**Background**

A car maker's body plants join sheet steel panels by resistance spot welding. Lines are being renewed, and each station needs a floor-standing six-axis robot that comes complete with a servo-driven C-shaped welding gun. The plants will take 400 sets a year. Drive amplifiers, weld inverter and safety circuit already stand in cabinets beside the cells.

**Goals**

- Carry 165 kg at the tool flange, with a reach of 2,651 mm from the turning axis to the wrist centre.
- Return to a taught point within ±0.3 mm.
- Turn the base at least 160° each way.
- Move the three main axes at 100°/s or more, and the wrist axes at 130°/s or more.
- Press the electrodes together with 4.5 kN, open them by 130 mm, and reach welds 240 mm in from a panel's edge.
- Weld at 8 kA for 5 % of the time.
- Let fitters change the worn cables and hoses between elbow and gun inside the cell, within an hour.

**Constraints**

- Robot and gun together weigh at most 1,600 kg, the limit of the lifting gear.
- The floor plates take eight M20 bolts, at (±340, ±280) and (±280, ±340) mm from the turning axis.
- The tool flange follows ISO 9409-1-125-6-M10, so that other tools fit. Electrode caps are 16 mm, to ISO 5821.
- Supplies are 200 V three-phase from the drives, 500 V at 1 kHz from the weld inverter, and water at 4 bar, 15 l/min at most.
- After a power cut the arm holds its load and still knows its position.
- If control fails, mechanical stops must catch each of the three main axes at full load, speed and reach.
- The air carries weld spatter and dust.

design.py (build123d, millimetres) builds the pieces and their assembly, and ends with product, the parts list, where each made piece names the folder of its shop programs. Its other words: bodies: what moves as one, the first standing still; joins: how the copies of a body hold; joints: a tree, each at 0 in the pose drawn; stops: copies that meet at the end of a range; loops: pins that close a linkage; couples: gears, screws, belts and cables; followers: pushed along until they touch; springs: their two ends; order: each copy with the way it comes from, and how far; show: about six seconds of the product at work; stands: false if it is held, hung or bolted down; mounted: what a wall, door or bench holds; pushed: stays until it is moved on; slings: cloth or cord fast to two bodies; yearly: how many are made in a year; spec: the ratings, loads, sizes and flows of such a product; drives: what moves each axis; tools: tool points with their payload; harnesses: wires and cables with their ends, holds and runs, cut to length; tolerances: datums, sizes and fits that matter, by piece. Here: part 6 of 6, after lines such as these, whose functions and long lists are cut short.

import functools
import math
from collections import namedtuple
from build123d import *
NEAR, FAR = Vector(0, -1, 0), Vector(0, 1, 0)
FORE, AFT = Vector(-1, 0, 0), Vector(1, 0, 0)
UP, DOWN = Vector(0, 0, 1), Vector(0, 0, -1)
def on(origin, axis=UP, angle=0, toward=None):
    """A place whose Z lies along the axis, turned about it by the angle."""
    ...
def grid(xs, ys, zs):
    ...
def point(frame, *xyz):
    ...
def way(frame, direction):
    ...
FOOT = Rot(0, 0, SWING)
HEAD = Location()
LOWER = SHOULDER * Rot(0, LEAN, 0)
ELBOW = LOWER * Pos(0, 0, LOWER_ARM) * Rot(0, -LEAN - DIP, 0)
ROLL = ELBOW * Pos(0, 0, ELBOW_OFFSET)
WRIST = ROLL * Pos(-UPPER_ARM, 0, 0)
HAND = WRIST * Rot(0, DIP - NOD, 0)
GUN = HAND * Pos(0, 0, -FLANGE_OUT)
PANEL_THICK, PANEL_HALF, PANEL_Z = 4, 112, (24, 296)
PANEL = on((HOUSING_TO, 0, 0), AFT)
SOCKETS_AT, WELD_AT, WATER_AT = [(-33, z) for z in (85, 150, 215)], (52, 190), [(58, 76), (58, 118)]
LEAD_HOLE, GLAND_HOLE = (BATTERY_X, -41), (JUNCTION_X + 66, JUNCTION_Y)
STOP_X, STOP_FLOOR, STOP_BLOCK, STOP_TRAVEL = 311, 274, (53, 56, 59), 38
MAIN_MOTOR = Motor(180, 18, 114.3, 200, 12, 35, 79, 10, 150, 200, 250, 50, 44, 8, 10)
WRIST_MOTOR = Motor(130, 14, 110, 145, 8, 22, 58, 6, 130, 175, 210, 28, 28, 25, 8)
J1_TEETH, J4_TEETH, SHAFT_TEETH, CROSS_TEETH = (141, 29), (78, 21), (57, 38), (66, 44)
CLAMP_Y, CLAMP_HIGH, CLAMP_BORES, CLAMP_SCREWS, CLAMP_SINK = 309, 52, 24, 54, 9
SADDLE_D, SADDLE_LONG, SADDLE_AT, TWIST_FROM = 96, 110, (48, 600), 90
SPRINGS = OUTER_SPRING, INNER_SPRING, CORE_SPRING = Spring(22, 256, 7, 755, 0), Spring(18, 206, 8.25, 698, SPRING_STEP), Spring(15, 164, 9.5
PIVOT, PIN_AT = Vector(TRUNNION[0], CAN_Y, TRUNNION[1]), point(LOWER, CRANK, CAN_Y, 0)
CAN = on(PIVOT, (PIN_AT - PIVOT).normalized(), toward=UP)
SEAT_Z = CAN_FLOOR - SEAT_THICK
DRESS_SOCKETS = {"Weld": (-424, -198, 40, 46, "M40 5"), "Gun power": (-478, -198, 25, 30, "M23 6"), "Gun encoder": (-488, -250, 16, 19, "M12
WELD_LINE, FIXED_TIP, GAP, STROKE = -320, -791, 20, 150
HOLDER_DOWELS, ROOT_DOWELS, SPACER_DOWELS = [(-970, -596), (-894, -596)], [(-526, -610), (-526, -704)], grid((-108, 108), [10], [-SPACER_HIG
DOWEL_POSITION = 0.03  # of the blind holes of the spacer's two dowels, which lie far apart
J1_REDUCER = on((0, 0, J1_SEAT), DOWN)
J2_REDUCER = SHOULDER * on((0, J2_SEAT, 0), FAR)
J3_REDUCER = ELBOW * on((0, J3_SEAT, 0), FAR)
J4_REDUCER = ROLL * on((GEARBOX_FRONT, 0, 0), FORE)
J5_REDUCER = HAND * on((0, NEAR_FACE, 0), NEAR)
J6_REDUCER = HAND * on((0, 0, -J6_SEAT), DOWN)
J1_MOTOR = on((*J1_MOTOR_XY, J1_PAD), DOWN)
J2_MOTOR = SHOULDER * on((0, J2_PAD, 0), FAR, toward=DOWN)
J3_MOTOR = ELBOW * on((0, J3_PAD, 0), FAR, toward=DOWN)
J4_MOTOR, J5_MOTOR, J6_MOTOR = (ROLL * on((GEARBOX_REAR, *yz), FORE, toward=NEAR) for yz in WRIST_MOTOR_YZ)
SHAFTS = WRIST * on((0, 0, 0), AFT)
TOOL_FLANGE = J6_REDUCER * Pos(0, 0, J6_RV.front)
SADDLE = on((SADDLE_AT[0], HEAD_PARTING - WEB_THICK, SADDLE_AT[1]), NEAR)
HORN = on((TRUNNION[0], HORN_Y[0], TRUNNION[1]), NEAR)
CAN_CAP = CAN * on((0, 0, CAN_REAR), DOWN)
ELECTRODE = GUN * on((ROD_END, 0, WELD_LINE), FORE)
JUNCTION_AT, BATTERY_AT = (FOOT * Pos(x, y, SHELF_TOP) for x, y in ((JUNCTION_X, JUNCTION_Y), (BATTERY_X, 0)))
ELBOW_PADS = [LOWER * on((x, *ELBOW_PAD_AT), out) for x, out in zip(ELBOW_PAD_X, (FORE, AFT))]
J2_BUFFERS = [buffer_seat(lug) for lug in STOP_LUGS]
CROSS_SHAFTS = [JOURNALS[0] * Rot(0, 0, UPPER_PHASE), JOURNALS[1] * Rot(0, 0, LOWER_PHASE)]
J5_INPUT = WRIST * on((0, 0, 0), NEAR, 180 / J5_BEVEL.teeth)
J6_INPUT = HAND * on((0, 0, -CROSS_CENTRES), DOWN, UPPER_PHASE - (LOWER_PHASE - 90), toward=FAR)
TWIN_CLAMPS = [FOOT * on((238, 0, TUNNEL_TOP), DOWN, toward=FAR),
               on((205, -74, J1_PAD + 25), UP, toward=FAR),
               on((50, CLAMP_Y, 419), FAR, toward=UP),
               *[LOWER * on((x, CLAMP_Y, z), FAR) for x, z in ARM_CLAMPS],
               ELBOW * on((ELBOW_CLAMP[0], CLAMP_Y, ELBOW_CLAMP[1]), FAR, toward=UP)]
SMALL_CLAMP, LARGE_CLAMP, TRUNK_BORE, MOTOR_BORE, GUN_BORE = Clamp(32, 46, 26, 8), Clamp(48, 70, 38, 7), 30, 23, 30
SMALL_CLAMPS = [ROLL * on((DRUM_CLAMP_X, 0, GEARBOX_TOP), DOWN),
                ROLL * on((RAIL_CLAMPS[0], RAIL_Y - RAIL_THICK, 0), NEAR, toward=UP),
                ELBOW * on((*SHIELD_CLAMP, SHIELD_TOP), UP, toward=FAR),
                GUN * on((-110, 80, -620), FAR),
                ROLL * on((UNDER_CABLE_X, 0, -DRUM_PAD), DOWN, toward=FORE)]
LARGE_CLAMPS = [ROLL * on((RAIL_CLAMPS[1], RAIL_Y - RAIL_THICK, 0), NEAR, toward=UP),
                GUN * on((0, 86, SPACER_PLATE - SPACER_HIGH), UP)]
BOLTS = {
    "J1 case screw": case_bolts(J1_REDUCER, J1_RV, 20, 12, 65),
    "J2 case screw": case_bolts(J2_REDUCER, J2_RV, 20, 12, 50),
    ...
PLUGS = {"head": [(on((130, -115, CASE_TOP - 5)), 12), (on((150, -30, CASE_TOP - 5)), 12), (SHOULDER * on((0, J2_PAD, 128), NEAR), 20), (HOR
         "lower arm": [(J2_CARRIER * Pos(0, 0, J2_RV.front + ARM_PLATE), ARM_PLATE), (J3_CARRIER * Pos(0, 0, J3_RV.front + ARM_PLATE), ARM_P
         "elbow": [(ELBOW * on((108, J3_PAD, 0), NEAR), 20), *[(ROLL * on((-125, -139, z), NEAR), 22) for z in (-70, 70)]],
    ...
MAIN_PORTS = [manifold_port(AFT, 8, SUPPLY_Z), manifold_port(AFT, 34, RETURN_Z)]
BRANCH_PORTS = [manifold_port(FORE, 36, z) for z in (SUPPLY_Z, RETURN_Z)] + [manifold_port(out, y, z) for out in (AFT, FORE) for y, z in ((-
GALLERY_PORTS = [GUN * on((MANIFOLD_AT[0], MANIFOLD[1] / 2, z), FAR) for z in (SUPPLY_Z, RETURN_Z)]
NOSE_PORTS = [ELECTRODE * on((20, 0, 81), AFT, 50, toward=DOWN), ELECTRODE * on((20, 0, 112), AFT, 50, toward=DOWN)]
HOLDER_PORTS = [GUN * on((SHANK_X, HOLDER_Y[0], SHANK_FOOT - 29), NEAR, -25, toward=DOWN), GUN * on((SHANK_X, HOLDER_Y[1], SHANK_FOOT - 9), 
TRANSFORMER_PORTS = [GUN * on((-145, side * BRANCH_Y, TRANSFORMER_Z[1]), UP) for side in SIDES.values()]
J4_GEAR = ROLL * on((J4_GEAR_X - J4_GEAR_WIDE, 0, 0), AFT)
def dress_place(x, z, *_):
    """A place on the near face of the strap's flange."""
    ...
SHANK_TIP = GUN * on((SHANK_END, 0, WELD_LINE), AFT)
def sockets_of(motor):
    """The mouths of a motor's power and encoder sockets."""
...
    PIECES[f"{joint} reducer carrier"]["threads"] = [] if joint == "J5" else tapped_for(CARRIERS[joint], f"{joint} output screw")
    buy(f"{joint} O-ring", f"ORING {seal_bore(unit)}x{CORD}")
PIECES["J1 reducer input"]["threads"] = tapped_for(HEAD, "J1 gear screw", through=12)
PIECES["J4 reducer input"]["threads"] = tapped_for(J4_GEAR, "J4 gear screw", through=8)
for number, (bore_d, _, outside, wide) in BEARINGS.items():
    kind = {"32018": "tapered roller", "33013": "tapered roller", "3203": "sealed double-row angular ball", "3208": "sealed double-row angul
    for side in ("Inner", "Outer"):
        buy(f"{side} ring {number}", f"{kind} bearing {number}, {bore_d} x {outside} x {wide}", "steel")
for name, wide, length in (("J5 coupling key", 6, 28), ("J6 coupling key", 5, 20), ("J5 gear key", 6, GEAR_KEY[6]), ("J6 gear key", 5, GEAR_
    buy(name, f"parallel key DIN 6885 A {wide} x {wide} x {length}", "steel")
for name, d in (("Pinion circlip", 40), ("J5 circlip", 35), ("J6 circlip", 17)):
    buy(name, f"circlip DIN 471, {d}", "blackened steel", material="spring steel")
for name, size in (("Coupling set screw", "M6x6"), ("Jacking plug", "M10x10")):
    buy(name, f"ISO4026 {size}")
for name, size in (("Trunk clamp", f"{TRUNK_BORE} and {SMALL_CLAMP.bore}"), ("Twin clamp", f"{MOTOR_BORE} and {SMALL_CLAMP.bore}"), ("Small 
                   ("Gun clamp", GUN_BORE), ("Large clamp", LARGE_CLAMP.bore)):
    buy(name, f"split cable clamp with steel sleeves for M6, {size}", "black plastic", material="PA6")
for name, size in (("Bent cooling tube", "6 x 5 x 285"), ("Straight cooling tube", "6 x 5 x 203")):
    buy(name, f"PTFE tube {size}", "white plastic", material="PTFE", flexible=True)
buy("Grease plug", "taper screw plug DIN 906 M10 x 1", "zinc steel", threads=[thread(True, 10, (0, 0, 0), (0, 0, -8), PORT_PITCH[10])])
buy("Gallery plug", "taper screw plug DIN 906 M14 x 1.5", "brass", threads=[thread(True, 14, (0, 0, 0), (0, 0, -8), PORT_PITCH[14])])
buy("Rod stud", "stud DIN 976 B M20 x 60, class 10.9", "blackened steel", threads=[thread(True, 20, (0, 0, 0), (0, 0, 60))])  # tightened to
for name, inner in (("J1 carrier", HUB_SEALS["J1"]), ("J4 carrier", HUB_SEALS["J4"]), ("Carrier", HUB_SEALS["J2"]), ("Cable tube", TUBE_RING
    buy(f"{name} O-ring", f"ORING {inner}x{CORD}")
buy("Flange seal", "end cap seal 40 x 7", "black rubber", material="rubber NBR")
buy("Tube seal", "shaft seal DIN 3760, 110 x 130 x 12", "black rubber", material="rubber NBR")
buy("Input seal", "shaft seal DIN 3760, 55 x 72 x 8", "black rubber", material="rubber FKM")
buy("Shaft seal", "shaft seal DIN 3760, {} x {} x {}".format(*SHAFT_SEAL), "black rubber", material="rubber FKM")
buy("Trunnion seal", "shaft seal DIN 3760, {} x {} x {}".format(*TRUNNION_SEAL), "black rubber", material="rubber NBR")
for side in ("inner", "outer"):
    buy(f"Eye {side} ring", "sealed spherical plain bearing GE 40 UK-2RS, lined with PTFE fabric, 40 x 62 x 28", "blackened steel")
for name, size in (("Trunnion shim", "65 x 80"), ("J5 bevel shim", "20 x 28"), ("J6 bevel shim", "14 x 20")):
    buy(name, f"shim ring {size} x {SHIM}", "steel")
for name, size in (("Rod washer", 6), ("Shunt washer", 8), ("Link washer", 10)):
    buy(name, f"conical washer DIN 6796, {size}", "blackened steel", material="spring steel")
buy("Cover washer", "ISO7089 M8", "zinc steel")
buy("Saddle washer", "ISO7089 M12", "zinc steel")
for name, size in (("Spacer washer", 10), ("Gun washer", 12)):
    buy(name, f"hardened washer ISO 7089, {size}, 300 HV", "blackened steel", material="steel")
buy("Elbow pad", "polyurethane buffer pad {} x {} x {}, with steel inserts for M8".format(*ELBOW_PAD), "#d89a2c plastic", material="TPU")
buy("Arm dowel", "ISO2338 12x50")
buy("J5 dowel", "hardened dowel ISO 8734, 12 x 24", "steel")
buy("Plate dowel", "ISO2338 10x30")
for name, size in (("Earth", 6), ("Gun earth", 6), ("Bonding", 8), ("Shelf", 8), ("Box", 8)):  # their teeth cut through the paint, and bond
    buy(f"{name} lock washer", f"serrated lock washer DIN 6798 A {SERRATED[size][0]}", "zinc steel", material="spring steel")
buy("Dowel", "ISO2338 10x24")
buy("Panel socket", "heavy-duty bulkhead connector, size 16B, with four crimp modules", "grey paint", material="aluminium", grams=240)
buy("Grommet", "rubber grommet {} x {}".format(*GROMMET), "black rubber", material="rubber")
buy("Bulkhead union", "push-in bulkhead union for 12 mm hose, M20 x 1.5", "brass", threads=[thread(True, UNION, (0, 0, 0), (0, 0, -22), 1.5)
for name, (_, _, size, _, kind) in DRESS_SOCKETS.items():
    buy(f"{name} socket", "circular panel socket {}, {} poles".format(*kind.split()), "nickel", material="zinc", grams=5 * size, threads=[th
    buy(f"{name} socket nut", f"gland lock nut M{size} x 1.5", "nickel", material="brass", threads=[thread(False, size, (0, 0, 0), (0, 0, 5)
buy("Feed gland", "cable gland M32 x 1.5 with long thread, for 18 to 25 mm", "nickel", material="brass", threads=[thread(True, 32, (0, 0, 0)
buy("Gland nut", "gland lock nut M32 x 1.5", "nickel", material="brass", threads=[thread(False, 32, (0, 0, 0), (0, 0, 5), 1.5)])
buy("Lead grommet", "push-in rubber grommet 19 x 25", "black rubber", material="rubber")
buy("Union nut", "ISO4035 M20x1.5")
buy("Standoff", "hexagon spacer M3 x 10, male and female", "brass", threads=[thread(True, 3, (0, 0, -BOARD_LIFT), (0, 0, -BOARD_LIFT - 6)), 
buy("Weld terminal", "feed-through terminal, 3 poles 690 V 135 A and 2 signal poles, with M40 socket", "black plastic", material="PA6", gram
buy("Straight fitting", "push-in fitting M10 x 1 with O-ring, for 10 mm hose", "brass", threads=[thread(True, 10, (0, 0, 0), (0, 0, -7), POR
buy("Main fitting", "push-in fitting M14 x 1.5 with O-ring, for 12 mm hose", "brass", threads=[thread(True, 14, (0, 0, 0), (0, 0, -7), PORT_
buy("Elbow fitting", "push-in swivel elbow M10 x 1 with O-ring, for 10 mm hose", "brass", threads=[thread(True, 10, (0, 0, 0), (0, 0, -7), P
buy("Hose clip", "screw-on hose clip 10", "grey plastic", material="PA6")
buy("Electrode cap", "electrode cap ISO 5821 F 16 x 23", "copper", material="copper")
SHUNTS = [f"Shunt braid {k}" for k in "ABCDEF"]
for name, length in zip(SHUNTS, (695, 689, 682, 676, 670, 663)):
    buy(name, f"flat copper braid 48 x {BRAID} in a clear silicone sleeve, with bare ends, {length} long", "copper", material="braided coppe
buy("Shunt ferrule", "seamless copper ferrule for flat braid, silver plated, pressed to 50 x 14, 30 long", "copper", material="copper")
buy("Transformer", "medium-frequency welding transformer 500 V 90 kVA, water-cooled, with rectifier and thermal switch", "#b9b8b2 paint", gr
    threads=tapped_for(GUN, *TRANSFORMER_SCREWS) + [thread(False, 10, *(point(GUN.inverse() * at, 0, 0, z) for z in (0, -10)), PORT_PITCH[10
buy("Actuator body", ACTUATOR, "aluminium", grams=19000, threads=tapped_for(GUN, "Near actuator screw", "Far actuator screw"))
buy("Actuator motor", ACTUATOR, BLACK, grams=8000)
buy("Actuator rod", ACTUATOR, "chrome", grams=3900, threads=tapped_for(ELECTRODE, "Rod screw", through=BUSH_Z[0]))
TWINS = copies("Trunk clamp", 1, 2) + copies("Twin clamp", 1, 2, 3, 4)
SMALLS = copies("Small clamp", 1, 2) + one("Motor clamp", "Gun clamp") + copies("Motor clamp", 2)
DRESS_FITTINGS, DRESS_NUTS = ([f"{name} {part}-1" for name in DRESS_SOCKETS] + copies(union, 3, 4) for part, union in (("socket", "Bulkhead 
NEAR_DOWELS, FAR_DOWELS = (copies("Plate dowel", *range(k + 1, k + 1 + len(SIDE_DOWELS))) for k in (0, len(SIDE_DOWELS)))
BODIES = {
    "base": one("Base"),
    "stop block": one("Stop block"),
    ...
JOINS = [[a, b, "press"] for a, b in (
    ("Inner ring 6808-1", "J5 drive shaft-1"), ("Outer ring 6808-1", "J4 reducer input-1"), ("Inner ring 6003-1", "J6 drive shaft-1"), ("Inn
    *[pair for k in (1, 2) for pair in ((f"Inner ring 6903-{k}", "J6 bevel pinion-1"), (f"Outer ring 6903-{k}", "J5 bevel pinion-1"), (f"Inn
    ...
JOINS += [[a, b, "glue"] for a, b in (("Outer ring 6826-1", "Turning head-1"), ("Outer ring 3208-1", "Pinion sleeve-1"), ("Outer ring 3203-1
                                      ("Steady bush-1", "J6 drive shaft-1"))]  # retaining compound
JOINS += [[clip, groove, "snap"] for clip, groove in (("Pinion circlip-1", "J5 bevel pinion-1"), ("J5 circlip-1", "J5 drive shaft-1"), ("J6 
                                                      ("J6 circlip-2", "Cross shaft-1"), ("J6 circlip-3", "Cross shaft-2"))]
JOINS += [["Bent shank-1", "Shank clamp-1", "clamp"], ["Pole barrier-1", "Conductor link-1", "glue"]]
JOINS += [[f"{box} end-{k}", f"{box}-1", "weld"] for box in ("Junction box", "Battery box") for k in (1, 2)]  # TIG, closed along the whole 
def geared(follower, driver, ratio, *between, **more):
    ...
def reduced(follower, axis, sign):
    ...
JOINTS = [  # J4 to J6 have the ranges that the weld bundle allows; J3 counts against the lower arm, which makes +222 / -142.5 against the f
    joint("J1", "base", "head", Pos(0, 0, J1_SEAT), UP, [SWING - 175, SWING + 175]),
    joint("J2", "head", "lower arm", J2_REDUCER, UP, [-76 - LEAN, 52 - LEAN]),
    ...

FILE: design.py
COUPLES = [
    reduced("J1 gear", "J1", -1), geared("J1 rotor", "J1 gear", -J1_TEETH[0] / J1_TEETH[1], "J1 pinion-1", "J1 centre gear-1"),
    reduced("J2 rotor", "J2", 1), reduced("J3 rotor", "J3", -1),
    reduced("J4 gear", "J4", 1), geared("J4 rotor", "J4 gear", -J4_TEETH[0] / J4_TEETH[1], "J4 pinion-1", "J4 centre gear-1"),
    reduced("J5 input", "J5", 1), geared("J5 shaft", "J5 input", 1 / REDUCERS["J5"][2] - 1, "J5 bevel pinion-1", "J5 bevel gear-1"),
    geared("J5 rotor", "J5 shaft", -SHAFT_TEETH[0] / SHAFT_TEETH[1], "Wrist pinion-1", "J5 shaft gear-1"),
    reduced("J6 input", "J6", 1), geared("lower cross shaft", "J6 input", -1, "Cross shaft-2", "J6 bevel gear-1"),
    geared("upper cross shaft", "lower cross shaft", -CROSS_TEETH[1] / CROSS_TEETH[0], "Upper cross gear-1", "Lower cross gear-1"),
    geared("J6 shaft", "upper cross shaft", -1, "J6 bevel pinion-1", "Cross shaft-1"),
    geared("J6 rotor", "J6 shaft", -SHAFT_TEETH[0] / SHAFT_TEETH[1], "Wrist pinion-2", "J6 shaft gear-1"),
]


MOTOR_TORQUE, EFFICIENCY, OVERLOAD = {"Main": (28, 71), "Wrist": (11.5, 28.7)}, 0.8, 2.5  # rated (up to 1500 rpm; top speed is for short moves) and peak, N m; a reducer's starting torque over its rated one


def drive(axis, size, k, reducer_rated, speed, gears=(1, 1), **more):
    """The lesser of what the motor gives through its gears and what the reducer bears."""
    rated, peak = (torque * gears[0] / gears[1] * REDUCERS[axis][2] * EFFICIENCY for torque in MOTOR_TORQUE[size])
    return {"joint": axis, "by": [f"{size} stator-{k}", f"{size} rotor-{k}"], "rated": int(min(rated, reducer_rated)), "peak": int(min(peak, OVERLOAD * reducer_rated)), "speed": speed, "brake": True, **more}


DRIVES = [drive("J1", "Main", 1, 3920, 110, J1_TEETH), drive("J2", "Main", 2, 4410, 110), drive("J3", "Main", 3, 4900, 110),  # the balancer adds 3000 N m at 30 degrees forward, 4500 at 45 and 6500 at 76
          drive("J4", "Wrist", 1, 1470, 175, J4_TEETH), drive("J5", "Wrist", 2, 1225, 150, SHAFT_TEETH, **{"with": "J4"}),
          drive("J6", "Wrist", 3, 412, 240, **{"with": "J5"}),  # its two spur stages cancel; it turns with J4 as well
          {"joint": "electrode", "by": one("Actuator body", "Actuator rod"), "rated": 4500, "peak": 6000, "speed": 250, "brake": True}]


# ---- Order of assembly
def first(names):
    return {"put": names}


def put(names, frame, direction, travel, **more):
    return {"put": [names] if isinstance(names, str) else names, "from": xyz(way(frame, direction)), "travel": travel, **more}


def tighten(*joints):
    return [put(screws(name), bolts.frame, bolts.out, bolts.length + 2) for joint in joints for name in [joint if "screw" in joint else f"{joint} screw"] for bolts in [BOLTS[name]]]


def tighten_singly(joint, travel=0):
    bolts = BOLTS[f"{joint} screw"]
    return [put(screw, bolts.frame, bolts.out, travel or bolts.length + 2) for screw in screws(joint)]


def unit(name, steps, frame, direction, travel, **more):
    """Builds a group on the bench, and puts it in."""
    return [{"group": name, "steps": steps}, put(f"@{name}", frame, direction, travel, **more)]


def reducer_set(axis, frame, *on_carrier):
    return [first(one(*[f"{axis} reducer {part}" for part in ("case", "carrier", "input")])), put(f"{axis} O-ring-1", frame, DOWN, 120), *[put(name, frame, UP, 10) for name in on_carrier]]


def mount_motor(axis, size, k, frame, *on_shaft):
    steps = [first(motor_case(size, k) + [f"{size} rotor-{k}"]), put(f"{size} motor O-ring-{k}", frame, UP, 90), *on_shaft]
    return unit(f"{axis} motor", steps, frame, DOWN, 120) + tighten(f"{axis} motor")


def pinion_set(axis, name, k, frame):
    return [put(f"{name}-{k}", frame, UP, 90), put(f"{name} cap-{k}", frame, UP, 30), *tighten(f"{axis} pinion")]


def clamps(kind, *numbers):
    names, places = {"Twin": (TWINS, TWIN_CLAMPS), "Small": (SMALLS, SMALL_CLAMPS), "Large": (copies("Large clamp", 1, 2), LARGE_CLAMPS)}[kind]
    return [step for k in numbers for step in [put(names[k - 1], places[k - 1], UP, 30), *tighten(f"{kind} clamp screw {'ABCDEF'[k - 1]}")]]


def cross_set(k, level, journal):
    at = CROSS_SHAFTS[k - 1]
    steps = [first([f"Cross shaft-{k}"]), put(bearing("3203", k), at, UP, 55), put(journal, at, UP, 75)]
    return [put(f"Journal shim-{k}", at, UP, 40), *unit(f"{level.lower()} journal", steps, at, UP, 80), *tighten(f"{level} journal")]


def keyed(gear, key, clip, frame):
    return [{"put": [key], "path": [xyz(way(frame, AFT) * 4), xyz(way(frame, UP) * 80)]}, put(gear, frame, UP, 80), put(clip, frame, UP, 50)]


def closed_box(box, travel):
    """Welds a hood's ends in, and sets it on its gasket."""
    steps = [first(one(box)), put(f"{box} end-1", FOOT, AFT, 10), put(f"{box} end-2", FOOT, FORE, 10)]
    return [put(f"{box} gasket-1", FOOT, UP, travel), *unit(box.lower(), steps, FOOT, UP, travel)]


SHAFT_STEPS = [
    first(one("J6 bevel pinion")), put(bearing("6903", 1), SHAFTS, UP, 135), put(bearing("6903", 2), SHAFTS, UP, 130), put("J5 bevel pinion-1", SHAFTS, UP, 145),
    put(bearing("3208"), SHAFTS, UP, 120), put("Pinion circlip-1", SHAFTS, UP, 90), put("J6 coupling key-1", SHAFTS, AFT, 10), put("J6 coupling-1", SHAFTS, UP, 40),
    *unit("inner shaft", [first(one("J6 drive shaft")), put("Steady bush-1", SHAFTS, DOWN, 430), put("J6 coupling key-2", SHAFTS, AFT, 10)], SHAFTS, UP, 40), put(copies("Coupling set screw", 1, 2), SHAFTS, FAR, 10),
    put("J5 coupling key-1", SHAFTS, AFT, 10), put("J5 coupling-1", SHAFTS, UP, 1060),
    *unit("outer shaft", [first(one("J5 drive shaft")), put("J5 coupling key-2", SHAFTS, AFT, 10)], SHAFTS, UP, 950), put(copies("Coupling set screw", 3, 4), SHAFTS, FAR, 10),
    put("Pinion sleeve-1", SHAFTS, UP, 1100), put("Sleeve shim-1", SHAFTS, DOWN, 260)]
FOREARM_STEPS = [
    first(one("Wrist body")), *unit("drive shafts", SHAFT_STEPS, SHAFTS, UP, 260), *tighten("Sleeve"), put("Yoke-1", HAND, DOWN, 210), put(copies("J5 dowel", 1, 2), HAND, NEAR, 60),
    *cross_set(1, "Upper", "Journal-1"), put(bearing("6916"), HAND, FAR, 45),
    *unit("J5 reducer", [*reducer_set("J5", J5_REDUCER), put("J5 bevel shim-1", J5_INPUT, DOWN, 30), put("J5 input key-1", J5_INPUT, AFT, 10), put("J5 bevel gear-1", J5_INPUT, DOWN, 30)], J5_REDUCER, UP, 90), *tighten("J5 output"),
    put("Reducer cover-1", J5_REDUCER, UP, 40), *tighten("J5 case"), *cross_set(2, "Lower", "Lower journal-1"),
    *keyed("Upper cross gear-1", "J6 gear key-2", "J6 circlip-2", CROSS_SHAFTS[0]), *keyed("Lower cross gear-1", "J6 gear key-3", "J6 circlip-3", CROSS_SHAFTS[1]),
    put("Gear cover-1", HAND, FAR, 30), *tighten("Gear cover"),
    *unit("J6 reducer", [*reducer_set("J6", J6_REDUCER, "Carrier O-ring-3"), put("J6 bevel shim-1", J6_INPUT, DOWN, 25), put("J6 input key-1", J6_INPUT, AFT, 10), put("J6 bevel gear-1", J6_INPUT, DOWN, 25)], J6_REDUCER, UP, 90), *tighten("J6 case"),
    *unit("flange", [first(one("Tool flange")), put("Flange seal-1", TOOL_FLANGE, DOWN, 15)], TOOL_FLANGE, UP, 10), *tighten("J6 output"), put("Arm tube-1", SHAFTS, UP, 900), *tighten_singly("Wrist"),
    put("Shaft seal-1", SHAFTS, UP, 180),
    *unit("J4 reducer", [*reducer_set("J4", J4_REDUCER, "J4 carrier O-ring-1"), put("J4 centre gear-1", J4_GEAR, UP, 25), *tighten("J4 gear")], SHAFTS, UP, 180), *tighten_singly("J4 output"),
    put(bearing("6808"), SHAFTS, UP, 95), *keyed("J5 shaft gear-1", "J5 gear key-1", "J5 circlip-1", SHAFTS), *keyed("J6 shaft gear-1", "J6 gear key-1", "J6 circlip-1", SHAFTS),
    put(bearing("6003"), SHAFTS, UP, 15)]
BALANCER_STEPS = [
    first(one("Balancer can")), put("Rod bush-1", CAN, UP, 60), put("Spring seat-1", CAN, DOWN, 500), put(one("Outer spring", "Inner spring", "Core spring"), CAN, DOWN, 500),
    *unit("piston", [first(one("Balancer rod")), put("Piston-1", CAN, DOWN, 20), *tighten("Piston")], CAN, DOWN, 620),
    put("Can cap-1", CAN, DOWN, 10), *tighten("Can cap"), put("Rod stud-1", CAN, UP, 35),  # the cap is closed in a press against 17 kN, and keeps the springs captive
    *unit("eye", [first(one("Rod eye")), put(one("Eye inner ring", "Eye outer ring"), HEAD, NEAR, 40)], CAN, UP, 35),
    put("Trunnion seal-1", HORN, UP, 100), put(bearing("32018"), HORN, UP, 90)]
GUN_STEPS = [
    first(one("Transformer")), put("Side plate-2", GUN, FAR, 10), *tighten("Far transformer"), put("Arm root-1", GUN, NEAR, 180), put(FAR_DOWELS[:2], GUN, FAR, 35), *tighten("Far root"),
    put(copies("Arm dowel", 3, 4), GUN, NEAR, 130), put("Arm insulator-1", GUN, NEAR, 120),
    *unit("C arm", [first(one("C arm")), put(copies("Dowel insulator", 1, 2), GUN, FAR, 35), put(copies("Arm dowel", 1, 2), GUN, NEAR, 40)], GUN, NEAR, 120),
    put("Conductor bar-1", GUN, UP, 20), *tighten("Bar"),
    *unit("link", [first(one("Conductor link")), put("Arm lug-1", GUN, FAR, 10), put(copies("Link washer", 1, 2), GUN, FAR, 10), *tighten("Link foot")], GUN, NEAR, 100),
    put(copies("Screw insulator", *range(1, 7)), GUN, NEAR, 120), put("Arm insulator-2", GUN, NEAR, 60), put("Arm jaw-1", GUN, NEAR, 60), *tighten("Jaw", "Link"),
    put("Gun earth lock washer-1", GUN, NEAR, 30), put("Gun earth lock washer-2", GUN, UP, 20), *tighten("Pole earth", "Case earth"),
    put("Pole barrier-1", GUN, UP, 60), put("Root cover-1", GUN, UP, 100), put(copies("Cover washer", 1, 2, 3, 4), GUN, UP, 22), *tighten("Root cover", "Jaw cover"),
    *unit("manifold", [first(one("Manifold")), *[put(f"{name}-{k}", at, UP, 10) for name, ports in (("Gallery plug", GALLERY_PORTS), ("Main fitting", MAIN_PORTS), ("Straight fitting", BRANCH_PORTS))
                                                 for k, at in enumerate(ports, 1)]], GUN, UP, 20), *tighten("Manifold"),
    *[put(f"Elbow fitting-{k + 5}", at, UP, 10) for k, at in enumerate(TRANSFORMER_PORTS)],
    put(one("Actuator body", "Actuator motor", "Actuator rod"), GUN, NEAR, 180), put(FAR_DOWELS[4:], GUN, FAR, 35), *tighten("Far actuator"),
    *unit("moving holder", [first(one("Moving holder")), put("Electrode nose-1", ELECTRODE, UP, 75), put(copies("Insulating bush", 1, 2, 3, 4), ELECTRODE, UP, 150), put("Rod insulator-1", ELECTRODE, DOWN, 10)], ELECTRODE, UP, 10),
    put(copies("Rod washer", 1, 2, 3, 4), ELECTRODE, UP, 115), *tighten("Rod"),
    *unit("shunt", [first(one(SHUNTS[0])), *[put(name, GUN, FORE, 380) for name in one(*SHUNTS[1:])], put(copies("Shunt ferrule", 1, 2), GUN, FORE, 120)], GUN, FORE, 380),
    put("Shunt plate-2", GUN, UP, 15), put(copies("Shunt washer", 3, 4), GUN, UP, 10), *tighten("Lower shunt"), put("Shunt plate-1", GUN, DOWN, 15), put(copies("Shunt washer", 1, 2), GUN, DOWN, 10), *tighten("Upper shunt"),
    put("Straight cooling tube-1", ELECTRODE, UP, 70), put("Straight shank-1", ELECTRODE, UP, 170), put("Electrode cap-2", ELECTRODE, UP, 15),
    *[put(f"Elbow fitting-{k + 1}", at, UP, 10) for k, at in enumerate(NOSE_PORTS)],
    *clamps("Small", 4), put("Top block-1", GUN, UP, 50), put(FAR_DOWELS[2:4], GUN, FAR, 35), *tighten("Far top"), put("Side plate-1", GUN, NEAR, 120), put(NEAR_DOWELS, GUN, NEAR, 35),
    *tighten("Near top", "Near actuator", "Near transformer", "Near root"), put(copies("Dowel", 2, 3), GUN, UP, 15),
    put(copies("Pivot cap", 1, 2) + ["Foot plate-1"], GUN, NEAR, 10), *tighten("Near cap", "Near strap", "Near corner"), put("Tie plate-1", GUN, DOWN, 40), *tighten("Near tie"),
    put(copies("Pivot cap", 3, 4) + ["Foot plate-2"], GUN, FAR, 10), *tighten("Far cap", "Far strap", "Far corner", "Far tie"),
    *unit("fixed holder", [first(one("Fixed holder")), put("Shank O-ring-1", GUN, UP, 110), put("Bent shank-1", GUN, UP, 110), put("Shank clamp-1", GUN, AFT, 120), *tighten_singly("Shank clamp", 140)], GUN, NEAR, 120),
    *tighten("Holder"),
    {"put": ["Bent cooling tube-1"], "in_place": "threaded"}, put("Electrode cap-1", SHANK_TIP, UP, 15),
    *[put(f"Elbow fitting-{k + 3}", at, UP, 10) for k, at in enumerate(HOLDER_PORTS)],
    put(copies("Hose clip", 1, 2, 3), GUN, NEAR, 10), put(copies("Hose clip", 4, 5, 6), GUN, FAR, 10), *tighten("Near clip", "Far clip")]
ORDER = [  # the cable clamps go on with their links, and are opened again for the harnesses
    first(one("Base")), *clamps("Twin", 1), put("Earth lock washer-1", FOOT, DOWN, 20), *tighten("Earth"),
    put(copies("Stop buffer", 1, 2), FOOT, UP, 45), *tighten("Stop buffer"), put("Stop block-1", FOOT, UP, 45),
    *unit("head", [first(one("Turning head")), *[put(f"Shoulder buffer-{k}", at, UP, 10) for k, at in enumerate(J2_BUFFERS, 1)], *tighten("Shoulder buffer screw A", "Shoulder buffer screw B"),
                   put("Tube seal-1", HEAD, DOWN, 130), put(bearing("6826"), HEAD, DOWN, 120),
                   *unit("J1 reducer", [*reducer_set("J1", J1_REDUCER, "J1 carrier O-ring-1"), put("J1 centre gear-1", HEAD, UP, 60), *tighten("J1 gear")], HEAD, DOWN, 120), *tighten("J1 case")], HEAD, UP, 150),
    *tighten("J1 output"), put("Cable tube O-ring-1", HEAD, DOWN, 20),
    *unit("cable tube", [first(one("Cable tube")), put("Tube liner-1", HEAD, DOWN, 135), put("Tube liner-2", HEAD, UP, 135)], HEAD, DOWN, 410), *tighten("Cable tube"),
    put("Cable saddle-1", SADDLE, UP, 60), put("Saddle washer-1", SADDLE, UP, 100), *tighten_singly("Saddle", 140),
    *mount_motor("J1", "Main", 1, J1_MOTOR, *pinion_set("J1", "J1 pinion", 1, J1_MOTOR)),
    put("Input seal-1", HEAD, NEAR, 40), *unit("J2 reducer", reducer_set("J2", J2_REDUCER, "Carrier O-ring-1"), HEAD, FAR, 100), *tighten("J2 case"), *mount_motor("J2", "Main", 2, J2_MOTOR), *tighten("J2 input"),
    *unit("lower arm", [first(one("Lower arm")), put("Eye spacer-1", HEAD, FAR, 100), *[put(f"Elbow pad-{k}", at, UP, 10) for k, at in enumerate(ELBOW_PADS, 1)],
                        *tighten("Elbow pad screw A", "Elbow pad screw B", "Switch boss")], HEAD, FAR, 120), *tighten("J2 output"), *clamps("Twin", 2, 3, 4, 5),
    *unit("balancer", BALANCER_STEPS, HEAD, FAR, 100, turn={"at": xyz(PIVOT), "axis": xyz(NEAR), "angle": 12}),
    put(bearing("33013"), HORN, UP, 45), put("Trunnion shim-1", HORN, UP, 15), put("Trunnion plate-1", HORN, UP, 15), *tighten("Trunnion"), put("Horn cap-1", HORN, UP, 20), *tighten("Horn cap"),
    put("Crank pin-1", HEAD, FAR, 120), *tighten("Crank pin"),
    put(copies("Jacking plug", 1, 2, 3, 4), CAN_CAP, UP, 15),  # the jacking screws hold the springs until the trunnion is closed and the pin is tight
    *unit("elbow", [first(one("Elbow housing")), put("Input seal-2", HEAD, NEAR, 30), *unit("J3 reducer", reducer_set("J3", J3_REDUCER, "Carrier O-ring-2"), HEAD, FAR, 150), *tighten("J3 case"),
                    *mount_motor("J3", "Main", 3, J3_MOTOR), *tighten("J3 input")], HEAD, NEAR, 60), *tighten("J3 output"),
    *unit("forearm", FOREARM_STEPS, ROLL, FORE, 160), *tighten_singly("J4 case"),
    *unit("drum bracket", [first(one("Drum bracket")), *clamps("Small", 1)], ROLL, UP, 60), *tighten("Drum bracket"),
    put("Near drum half-1", ROLL, NEAR, 170), put("Far drum half-1", ROLL, FAR, 170), *tighten("Drum", "Drum ear"),
    *unit("drum strap", [first(one("Drum strap")), *clamps("Small", 5)], ROLL, DOWN, 20), *tighten_singly("Drum strap", 140), put(DRESS_FITTINGS, ROLL, NEAR, 120), put(DRESS_NUTS, ROLL, FAR, 30),
    *mount_motor("J4", "Wrist", 1, J4_MOTOR, *pinion_set("J4", "J4 pinion", 1, J4_MOTOR)),
    *mount_motor("J5", "Wrist", 2, J5_MOTOR, *pinion_set("J5", "Wrist pinion", 1, J5_MOTOR)),
    *mount_motor("J6", "Wrist", 3, J6_MOTOR, *pinion_set("J6", "Wrist pinion", 2, J6_MOTOR)),
    *[put(f"Grease plug-{k + 1}", at, UP, 18) for k, (at, _) in enumerate(port for ports in PLUGS.values() for port in ports)],
    put("Elbow bracket-1", HEAD, FAR, 10), *tighten("Elbow bracket"), put("Motor shield-1", HEAD, NEAR, 10), *tighten("Shield"), *clamps("Twin", 6),
    put("Cable rail-1", HEAD, NEAR, 200), *tighten("Rail"), *clamps("Small", 2, 3), put("Plate carrier-1", HEAD, NEAR, 50), *tighten("Carrier"), *clamps("Large", 1),
    put("Wrist plate-1", HEAD, NEAR, 10), *tighten("Wrist plate"),
    put(one("Centring plug", "Dowel"), GUN, DOWN, 15), *unit("spacer", [first(one("Gun spacer")), *clamps("Large", 2)], GUN, DOWN, 20), put(copies("Spacer washer", *range(1, 7)), GUN, DOWN, 135), *tighten("Spacer"),
    *unit("gun", GUN_STEPS, GUN, DOWN, 20), *[put(washer, GUN, UP, 20) for washer in copies("Gun washer", 1, 2, 3, 4)], *tighten_singly("Gun"),
    *unit("panel", [first(one("Connector panel")), put(copies("Panel socket", 1, 2, 3), FOOT, AFT, 20), *tighten("Socket"), put("Grommet-1", FOOT, AFT, 10),
                    put(copies("Bulkhead union", 1, 2), FOOT, AFT, 30), put(copies("Union nut", 1, 2), FOOT, FORE, 25)], FOOT, AFT, 30), *tighten("Panel"),
    put("Shelf-1", FOOT, UP, 10), put(copies("Shelf lock washer", 1, 2, 3, 4) + one("Bonding lock washer"), FOOT, UP, 10), *tighten("Shelf", "Bonding"),
    put("Lead grommet-1", FOOT, UP, 12), put("Feed gland-1", FOOT, DOWN, 20), put("Gland nut-1", FOOT, UP, 12),
    put("Weld terminal-1", FOOT, UP, 30), *tighten("Terminal"), put(copies("Standoff", 1, 2, 3, 4), FOOT, UP, 10),
    put("Backup board-1", FOOT, UP, 10), *tighten_singly("Board", 30), *closed_box("Battery box", 60), *tighten_singly("Battery box"), *closed_box("Junction box", 70),
    put(copies("Box lock washer", *range(1, 7)), FOOT, UP, 150), *tighten_singly("Junction box"),
    put("Base guard-1", FOOT, FAR, 60), put("Base guard-2", FOOT, NEAR, 60), *tighten(*[f"Guard screw {k}" for k in "ABCD"]),
]

# ---- Electrics. The drives, the weld inverter and the two-channel stop circuit, which drops drives and brakes together, stand in cabinets of their own.
# Each supply has its breaker or fuse there; the backup cells have theirs on the board.
# 200 V three-phase from the servo drives, at rated torque and for a second at peak: J1 to J3 30 A and 75 A, in 10 mm2, by the first socket (three modules of 4 x 40 A, one of 6 x 16 A) and M40 plugs;
# J4 to J6 13.6 A and 34 A, in 2.5 mm2, and the gun 8.5 A and 34 A, in 1.5 mm2, by the second (four modules of 6 x 16 A, and the frame's earth terminal) and M23 plugs.
# The arm's motors have fine-stranded single cores in PTFE, sleeved from plug to plug: with all 18 loaded at once they bear 33 A and 14.1 A.
# 24 V from the brake relays, by the same sockets, sleeves and plugs: 1.2 A to each main brake, 0.8 A to the others.
# 5 V from the drives' encoder inputs, by the third socket: 0.2 A to each encoder, with its serial pair, in screened cable.
# 3.6 V from the backup board: under 1 mA to each of the arm's six encoders, in the third pair of its screened cable, which the board's leads join in twin-wire contacts of the third socket.
# 500 V at 1 kHz from the weld inverter, by the terminal in the junction box: 180 A for 6 % of the time, as 44 A steady, to the transformer, in sheathed single cores of 16 mm2.
# Their earth bonds the shelf, and with it hood and base, in 16 mm2 too. All cables that pass a joint are PUR torsion cables for 360 degrees a metre each way;
# at J1 both bundles lie along the axis for 510 mm, and are free for more than twice that between their clamps.
# 10 V from the transformer: 9 kA through bar, braids and the moving electrode, and back through the fixed one, the C arm, the lug and the link.
# Both poles are carried on insulators; the fixed one is bonded at one point, in 16 mm2, to the transformer's case, which lies on PE by pin 3 of its plug (IEC 62135-1).
# 24 V from the weld timer, by the same terminal: 0.1 A through the transformer's thermal switch.
def spots(frame, *places):
    return [xyz(point(frame, *at)) for at in places]


def plug(copy, kind, place, **more):
    return {"on": copy, "by": kind, "at": xyz(place.position), "out": xyz(way(place, UP)), **more}


def held(copy, place, x, z):
    return {"by": copy, "at": xyz(point(place, x, 0, z)), "along": xyz(way(place, FAR))}


def fork(frame, at, along):
    return {"at": xyz(point(frame, *at)), "along": xyz(way(frame, Vector(along).normalized()))}


def twin_holds(side):
    return {f"c{k + 1}": held(TWINS[k], at, side * CLAMP_BORES, CLAMP_HIGH / 2) for k, at in enumerate(TWIN_CLAMPS)}


def panel_end(k, shift, pins, amps, mm2=4):
    x, y = SOCKETS_AT[k - 1]
    return plug("Connector panel-1", f"heavy-duty {pins}", FOOT * PANEL * on((x + shift, y, PANEL_THICK - 14), DOWN), drawn=f"Panel socket-{k}", amps=amps, mm2=mm2)


Feed = namedtuple("Feed", "socket plug amps mm2 brake_amps")
FEEDS = {"Main": Feed("main power", "M40 6", 30, 10, 1.2), "Wrist": Feed("power", "M23 6", 13.6, 2.5, 0.8), "Gun": Feed("power", "M23 6", 8.5, 1.5, 0.8)}


def motor_cores(axis, feed):
    """Pin, net, colour and amps of the three phases, the brake and the earth."""
    phases = [(f"{axis} {net}", colour, feed.amps) for net, colour in zip("UVW", ("brown", "black", "grey"))]
    return enumerate(phases + [(f"{axis} BRK+", "red", feed.brake_amps), (f"{axis} BRK-", "white", feed.brake_amps), ("PE", "green-yellow", 0)], 1)


def power_wires(axis, k, feed):
    return [[net, f"{feed.socket}.{6 * k + pin}", f"{axis} power.{pin}", f"{0.5 if 'BRK' in net else feed.mm2} mm2 PTFE flex {colour}", amps] for pin, (net, colour, amps) in motor_cores(axis, feed)]


def power_cable(axis, feed):
    return {"kind": f"6x{feed.mm2} robot cable", "d": 9.5, "from": feed.socket, "to": f"{axis} power", "cores": [[net, str(pin), str(pin), colour, amps] for pin, (net, colour, amps) in motor_cores(axis, feed)]}


def backup_pair(k):
    return [(f"BAT{k + 1}", "orange", 0.001), ("GND", "grey", 0.001)]


def encoder_cable(axis, k, mm2, d, backup=()):
    cores = [(f"{axis} 5V", "red", 0.2), (f"{axis} 0V", "black", 0.2), (f"{axis} DATA+", "blue", 0.02), (f"{axis} DATA-", "white", 0.02), *backup]
    return {"kind": f"{len(cores)}x{mm2} screened robot cable", "d": d, "from": "signal", "to": f"{axis} encoder",
            "cores": [[net, str(len(cores) * k + pin), str(pin), colour, amps] for pin, (net, colour, amps) in enumerate(cores, 1)]}


def weld_cables(source, sink):
    cores = [("WELD U", "black", 44), ("WELD V", "brown", 44), ("PE", "green-yellow", 0), ("THERMAL+", "red", 0.1), ("THERMAL-", "white", 0.1)]
    cores = [[net, str(pin), str(pin), colour, amps] for pin, (net, colour, amps) in enumerate(cores, 1)]
    return [{"kind": kind, "d": d, "from": source, "to": sink, "cores": group} for kind, d, group in [*[("1x16 robot cable", 9.5, [core]) for core in cores[:3]], ("2x0.5 robot cable", 5, cores[3:])]]


def hose(source, sink, colour, d=10, passage=6.5):
    return {"kind": f"{colour} PU hose {d}x{passage}", "d": d, "from": source, "to": sink}


def up_j1(side, over, down):
    """The way of a bundle from its loop in the base, up the axis and over the saddle; the numbers are its y."""
    (x, z), r = SADDLE_AT, SADDLE_D / 2 + 18
    return spots(HEAD, (r + 10, side + 10, 34), *grid([0], [side], (TWIST_FROM, 260, 420)), (x - r, side, z), (x, over, z + r), (x + r, down, z), (x + r + 22, down - 18, z - 100))


def covered(cover, *via):
    return {"via": list(via), "cover": cover}


AXES = [(f"J{k + 1}", size, k % 3 + 1, motor, at) for k, (size, motor, at) in enumerate([("Main", MAIN_MOTOR, at) for at in MAIN_MOTORS] + [("Wrist", WRIST_MOTOR, at) for at in WRIST_MOTORS])]
ANGLED = {name: {"exit": xyz(out)} for names, out in ((("J1 power", "J1 encoder"), NEAR), (("J2 power",), AFT), (("J3 power", "J3 encoder"), way(ELBOW, AFT))) for name in names}
WRIST_LEADS = {"J4": (355, 395), "J5": (200, 220), "J6": (310, 320)}
MOTOR_HARNESS = {
    "name": "Motors", "after": "Backup board-1",
    "ends": {"main power": panel_end(1, 0, 18, 40, 10), "power": panel_end(2, -10, 18, 16), "signal": panel_end(3, -10, 36, 10), "battery": {"board": "Backup board-1", "ref": "J2"},
             **{f"{axis} {lead}": plug(f"{size} {part}-{k}", kind, at * socket_at, keyed="lead length and label", **ANGLED.get(f"{axis} {lead}", {})) for axis, size, k, motor, at in AXES
                for lead, part, kind, socket_at in zip(("power", "encoder"), ("brake", "encoder"), (FEEDS[size].plug, "M12 8"), sockets_of(motor))}},
    "holds": {**twin_holds(-1), "shield": held(SMALLS[2], SMALL_CLAMPS[2], 0, SMALL_CLAMP.high / 2), "c7": held(SMALLS[4], SMALL_CLAMPS[4], 0, SMALL_CLAMP.high / 2),
              "base": fork(FOOT, (330, -30, 106), FORE), "head": fork(HEAD, (262, -98, 471), AFT), "J1": fork(HEAD, (190, -240, 452), (-1, -0.45, 0)), "J2": fork(HEAD, (-150, -265, 485), (-0.6, 0.8, -0.2)),
              "elbow": fork(ELBOW, (-50, -195, 118), AFT), "wrist": fork(ELBOW, (180, -170, 105), (1, 0.4, 0.1))},
    "runs": [*[covered("sleeve", name, length, "base") for name, length in (("main power", 186), ("power", 195), ("signal", 232))], covered("sleeve", "base", 93, "c1"),
             covered("sleeve", "battery", 395, *spots(FOOT, (470, -30, 375), (*LEAD_HOLE, 330), (*LEAD_HOLE, 270), (400, -35, 150)), "base"),
             covered("sleeve", "c1", 1190, *up_j1(-22, -36, -52), "c2"), covered("sleeve", "c2", 57, "head"),
             covered("sleeve", "head", 255, *spots(HEAD, (318, -145, 465), (275, -205, 455)), "J1"),
             covered("grey spiral", "J1", 255, *spots(HEAD, (135, -275, 495), (140, -262, 575)), "J1 power"), ["J1", 320, *spots(HEAD, (100, -275, 495), (88, -265, 605)), "J1 encoder"],
             covered("grey spiral", "J1", 400, *spots(HEAD, (70, -295, 450), (-70, -308, 510)), "J2"),
             covered("grey spiral", "J2", 170, "J2 power"), ["J2", 220, *spots(HEAD, (-260, -215, 455)), "J2 encoder"],
             covered("sleeve", "head", 690, *spots(HEAD, (340, -30, 440), (335, 130, 390), (250, 275, 382), (140, 335, 392)), "c3"),
             covered("sleeve", "c3", 900, *spots(HEAD, (-170, 335, 450), (-300, 335, 650), (-260, 335, 860)), "c4"), covered("sleeve", "c4", 445, "c5"),
             covered("sleeve", "c5", 600, *spots(LOWER, (10, 335, 1060), (-60, 335, 1175), (-190, 335, 1165)), "c6"),
             covered("sleeve", "c6", 415, *spots(ELBOW, (-345, 260, 120), (-351, 100, 80)), "c7"), covered("sleeve", "c7", 345, *spots(ELBOW, (-310, -150, 80)), "shield"), covered("sleeve", "shield", 105, "elbow"),
             covered("sleeve", "elbow", 495, *spots(ELBOW, (60, -190, 100), (135, -180, 0), (120, -172, -125)), "J3 power"),
             ["elbow", 400, *spots(ELBOW, (60, -210, 92), (115, -221, 0), (90, -221, -90)), "J3 encoder"], covered("sleeve", "elbow", 237, "wrist"),
             *[covered("sleeve", "wrist", length, *spots(ELBOW, (253, (mouth.Y - 125) / 2, (mouth.Z + 120) / 2), (237, mouth.Y - 8, mouth.Z - 10)), f"{axis} {lead}") for axis, _, _, motor, at in AXES[3:]
               for lead, length, place in zip(("power", "encoder"), WRIST_LEADS[axis], sockets_of(motor)) for mouth in [(ELBOW.inverse() * at * place).position]]],
    "wires": [wire for axis, size, k, _, _ in AXES for wire in power_wires(axis, k - 1, FEEDS[size])]
    + [[net, f"battery.{2 * k + pin}", f"signal.{6 * k + 4 + pin}", f"AWG24 flex {colour}", amps] for k in range(6) for pin, (net, colour, amps) in enumerate(backup_pair(k), 1)],
    "cables": [encoder_cable(f"J{k + 1}", k, 0.25, 6.1, backup_pair(k)) for k in range(6)],
}
MAIN_HOSE = (12, 9)
GUN_LINES = [power_cable("gun", FEEDS["Gun"]), encoder_cable("gun", 0, 0.5, 6.2), hose("supply", "water in", "blue", *MAIN_HOSE), hose("drain", "water out", "red", *MAIN_HOSE)]
WELD_HARNESS = {
    "name": "Weld", "after": "Backup board-1",
    "ends": {"power": panel_end(2, 28, 7, 16), "signal": panel_end(3, 28, 4, 10),
             "earth": plug("Earth screw-1", "ring M6", FOOT * on(BOLTS["Earth screw"].points[0], AFT), row=xyz(DOWN)),
             "feed": plug("Weld terminal-1", "M40 5", JUNCTION_AT * on((0, 0, -22), DOWN), fitted_in_place=True),
             **{name: plug(f"Bulkhead union-{k + 1}", "fitting", UNIONS[k][0] * on((0, 0, -26), DOWN)) for k, name in enumerate(("supply", "drain", "water in", "water out"))},
             **{name.lower(): plug("Drum strap-1", at[4], dress_place(*at) * on((0, 0, -30), DOWN), drawn=f"{name} socket-1", fitted_in_place=True) for name, at in DRESS_SOCKETS.items()}},
    "holds": {**twin_holds(1), "base": fork(FOOT, (330, 30, 106), FORE), "elbow": fork(ROLL, (-405, 265, -150), (-0.45, -0.7, -0.55))},
    "runs": [*[[name, length, "base"] for name, length in (("power", 197), ("signal", 232), ("supply", 182), ("drain", 178))], ["power", 255, "earth"],
             covered("sleeve", "feed", 515, *spots(FOOT, (690, 88, 130), (590, 62, 165), (522, *WELD_AT), (440, 42, 170)), "base"), ["base", 93, "c1"],
             covered("grey sleeve", "c1", 1230, *up_j1(16, 4, -16), "c2"),
             covered("grey sleeve", "c2", 615, *spots(HEAD, (290, -10, 455), (298, 80, 425), (255, 190, 410), (165, 315, 422)), "c3"),
             covered("grey sleeve", "c3", 850, *spots(HEAD, (-150, 335, 495), (-252, 335, 660), (-215, 335, 845)), "c4"), covered("grey sleeve", "c4", 445, "c5"),
             covered("grey sleeve", "c5", 675, *spots(LOWER, (58, 335, 1070), (-45, 335, 1228), (-210, 335, 1215)), "c6"), covered("grey sleeve", "c6", 212, "elbow"),
             covered("sleeve", "elbow", 200, "weld"), *[["elbow", length, name] for name, length in (("gun power", 212), ("gun encoder", 236), ("water in", 232), ("water out", 234))]],
    "wires": [["PE", "power.7", "earth.1", "4 mm2 flex green-yellow", 0]],
    "cables": [*weld_cables("feed", "weld"), *GUN_LINES],
}
WRIST_HARNESS = {
    "name": "Wrist dress", "after": "Backup board-1",
    "ends": {**{end: plug(f"{name} socket-1", at[4], dress_place(*at) * Pos(0, 0, 18)) for end, (name, at) in zip(("feed", "power", "signal"), DRESS_SOCKETS.items())},
             **{name: plug(f"Bulkhead union-{k + 1}", "fitting", UNIONS[k][0] * Pos(0, 0, 22)) for k, name in enumerate(("supply", "drain"), 2)},
             "primary": plug("Transformer-1", "M40 5", GUN * PRIMARY_SOCKET, exit=xyz(way(GUN, DOWN))),
             **{name: plug(f"Main fitting-{k + 1}", "fitting", MAIN_PORTS[k] * Pos(FITTING_OUT)) for k, name in enumerate(("water in", "water out"))},
             "gun power": plug("Actuator motor-1", "M23 6", GUN * GUN_SOCKETS[0]), "gun encoder": plug("Actuator motor-1", "M12 8", GUN * GUN_SOCKETS[1])},
    "holds": {**{name: held(SMALLS[k], SMALL_CLAMPS[k], 0, SMALL_CLAMP.high / 2) for k, name in ((0, "drum"), (1, "rail"), (3, "side"))},
              **{name: held(f"Large clamp-{k + 1}", LARGE_CLAMPS[k], 0, LARGE_CLAMP.high / 2) for k, name in enumerate(("neck", "spacer"))},
              "hoses": fork(ROLL, (-312, -225, -185), (0.3, 0.1, 1)), "gun": fork(GUN, (-10, 178, -178), (-0.15, -0.1, -1)), "under": fork(GUN, (10, 25, -775), (1, -0.4, 0))},

    "runs": [covered("sleeve", "feed", 290, *spots(ROLL, (-372, -185, -262)), "hoses"),
             *[[name, length, *spots(ROLL, low), "hoses"] for name, length, low in (("power", 350, (-400, -190, -268)), ("signal", 370, (-405, -195, -292)),
                                                                                   ("supply", 345, (-368, -160, -290)), ("drain", 370, (-385, -175, -300)))],
             covered("grey sleeve", "hoses", 445, *spots(ROLL, (-285, -200, -70), (-278, -135, 70)), "drum"),
             covered("grey sleeve", "drum", 1040, *spots(ROLL, (-285, 85, 85), (-295, 118, -10), (-390, 55, -100), (-490, 115, -10), (-495, 60, 100), (-500, -50, 104), (-545, -108, 35)), "rail"),
             covered("grey sleeve", "rail", 305, "neck"),
             covered("conduit 36", "neck", 1450, *spots(WRIST, (170, -165, 0)), *spots(HAND, (50, -189, -130)), *spots(GUN, (0, -225, 0), (-90, -330, -70), (-120, -400, -160), (-40, -290, -170), (0, -120, -100)), "spacer"),
             covered("grey sleeve", "spacer", 150, *spots(GUN, (-2, 155, -118)), "gun"), covered("grey sleeve", "gun", 475, *spots(GUN, (-75, 120, -400)), "side"),
             covered("grey sleeve", "side", 270, *spots(GUN, (-105, 100, -710), (-65, 70, -768)), "under"),
             covered("sleeve", "under", 180, *spots(GUN, (70, -8, -765)), "primary"),
             ["under", 435, *spots(GUN, (120, 12, -735), (150, 16, -630), (95, 8, -546)), "water in"], ["under", 432, *spots(GUN, (115, 30, -735), (140, 36, -630), (90, 34, -528)), "water out"],
             ["gun", 520, *spots(GUN, (5, 125, -245), (15, 0, -250), (5, -115, -258), (10, -178, -305)), "gun power"],
             ["gun", 540, *spots(GUN, (-10, 125, -245), (-5, 0, -252), (-15, -115, -265), (-5, -174, -345)), "gun encoder"]],
    "cables": [*weld_cables("feed", "primary"), *GUN_LINES],
}
ELBOW_ENDS = [plug(f"Elbow fitting-{k + 1}", "fitting", at * on(ELBOW_OUT, AFT)) for k, at in enumerate(NOSE_PORTS + HOLDER_PORTS + TRANSFORMER_PORTS)]
MANIFOLD_ENDS = [plug(f"Straight fitting-{k + 1}", "fitting", at * Pos(FITTING_OUT)) for k, at in enumerate(BRANCH_PORTS)]


def gun_hose(name, source, sink, colour, *via):
    clips = {f"clip{k + 1}": {"by": f"Hose clip-{k + 1}", "at": xyz(point(at, 0, 0, 8)), "along": xyz(way(at, AFT))} for k, at in enumerate(HOSE_CLIPS) if f"clip{k + 1}" in via}
    return {"name": name, "ends": {"in": source, "out": sink}, "holds": clips, "runs": [["in", *via, "out"]], "cables": [hose("in", "out", colour)]}


BOND_HARNESS = {
    "name": "Bond", "after": "Backup board-1",
    "ends": {"terminal": plug("Weld terminal-1", "ring M10", JUNCTION_AT * on((0, 32, 45), FAR), row=xyz(UP)),
             "shelf": plug("Bonding screw-1", "ring M8", JUNCTION_AT * on(BOLTS["Bonding screw"].points[0], AFT), row=xyz(UP))},
    "runs": [["terminal", 105, "shelf"]], "wires": [["PE", "terminal.1", "shelf.1", "16 mm2 flex green-yellow", 0]],
}
SECONDARY_BOND = {
    "name": "Secondary bond", "after": "Case earth screw-1",
    "ends": {"pole": plug("Pole earth screw-1", "ring M6", GUN * on(BOLTS["Pole earth screw"].points[0], AFT), row=xyz(way(GUN, NEAR))),
             "case": plug("Case earth screw-1", "ring M6", GUN * on(BOLTS["Case earth screw"].points[0], FORE), row=xyz(way(GUN, UP)))},
    "runs": [["pole", 105, "case"]], "wires": [["PE", "pole.1", "case.1", "16 mm2 flex green-yellow", 0]],
}
HARNESSES = [
    MOTOR_HARNESS, WELD_HARNESS, WRIST_HARNESS, BOND_HARNESS, SECONDARY_BOND,
    gun_hose("Water to moving electrode", MANIFOLD_ENDS[0], ELBOW_ENDS[0], "blue", 560, *spots(GUN, (-260, 38, -522), (-400, 40, -470), (-460, 40, -390))),
    gun_hose("Water from moving electrode", ELBOW_ENDS[1], MANIFOLD_ENDS[1], "red", 590, *spots(GUN, (-480, 58, -405), (-400, 64, -475), (-260, 60, -505), (-145, 40, -510))),
    gun_hose("Water to fixed electrode", MANIFOLD_ENDS[2], ELBOW_ENDS[2], "black", 1060, *spots(GUN, (75, -64, -570), (90, -66, -680), (30, -62, -765), (-170, -50, -780), (-380, -50, -778), (-480, -45, -768), (-600, -35, -735)),
             "clip3", 111, "clip2", 91, "clip1", 195, *spots(GUN, (-935, -45, -660), (-930, -56, -595))),
    gun_hose("Water from fixed electrode", ELBOW_ENDS[3], MANIFOLD_ENDS[3], "black", 215, *spots(GUN, (-935, 44, -590), (-935, 32, -665)), "clip4", 91, "clip5", 111, "clip6", 1110,
             *spots(GUN, (-600, 35, -730), (-480, 45, -768), (-380, 50, -778), (-170, 50, -780), (-50, 75, -805), (50, 70, -775), (95, 66, -680), (80, 62, -560))),
    gun_hose("Water to transformer", MANIFOLD_ENDS[4], ELBOW_ENDS[4], "blue", 62),
    gun_hose("Water from transformer", ELBOW_ENDS[5], MANIFOLD_ENDS[5], "red", 64),
]

ARM_KG, PAYLOAD_KG = 1100, 165
GUN_KG, DRESS_KG = 140, 30  # estimates: gun with spacer; junction box, drum and weld bundle

product = {
    "name": "Six-axis spot welding robot with servo C-gun",
    "yearly": 400,
    "pieces": PIECES, "bodies": BODIES, "joins": JOINS, "joints": JOINTS, "couples": COUPLES, "drives": DRIVES,
    "loops": [{"between": ["piston", "lower arm"], "at": xyz(PIN_AT), "axis": xyz(FAR)}],
    "followers": [{"joint": "stop block", "between": one("Stop block", "Turning head"), "pushed": True}],
    "stops": [{"joint": "stop block", "at": at, "between": ["Stop block-1", f"Stop buffer-{k}"]} for k, at in ((1, STOP_TRAVEL), (2, -STOP_TRAVEL))],
    "springs": [{"copy": name, "from": ["can", xyz(point(CAN, 0, 0, SEAT_Z - spring.seat))], "to": ["piston", xyz(point(PISTON_AT, 0, 0, spring.seat))]}
                for name, spring in zip(one("Outer spring", "Inner spring", "Core spring"), SPRINGS)],
    "slings": [[name, "gun", "electrode"] for name in one(*SHUNTS)],  # copper braids that roll in a U and never come taut
    "tools": [{"on": "Tool flange-1", "at": xyz(GUN.position), "payload_kg": PAYLOAD_KG - GUN_KG}],  # the gun takes up the rest of the rated load
    "tolerances": {name: {"features": [{"at": xyz(Vector(at) + into * 5), "size": "H7", "position": DOWEL_POSITION} for at in SPACER_DOWELS]} for name, into in (("Gun spacer", UP), ("Top block", DOWN))},
    "order": ORDER,
    "harnesses": HARNESSES,
    "show": [{"move": {"electrode": -110, "J1": -35, "J2": -38, "J3": 42, "J5": -4}, "seconds": 1.4},
             {"move": {"electrode": GAP}, "seconds": 0.6},
             {"move": {"electrode": -60}, "seconds": 0.4},
             {"move": {"J1": 30, "J2": -22, "J3": 48, "J4": 55, "J5": 35, "J6": -70}, "seconds": 1.4},
             {"move": {"electrode": GAP}, "seconds": 0.4},
             {"move": {"electrode": -60}, "seconds": 0.4},
             {"move": {"J1": 0, "J2": 0, "J3": 0, "J4": 0, "J5": 0, "J6": 0, "electrode": 0}, "seconds": 1.4}],
    "stands": False, "mounted": ["Base-1"],
    "spec": {"grams": 1000 * (ARM_KG + GUN_KG + DRESS_KG), "volts": 200, "mates": [["Tool flange-1", "PCD 125"]], "loads": [{"joint": "electrode", "newtons": 4500}],
             "flows": [{"of": "water", "bar": 4, "in": xyz(point(inlet, 0, 0, -9)), "out": xyz(point(outlet, 0, 0, -9))} for inlet, outlet in (NOSE_PORTS, HOLDER_PORTS)]},
}
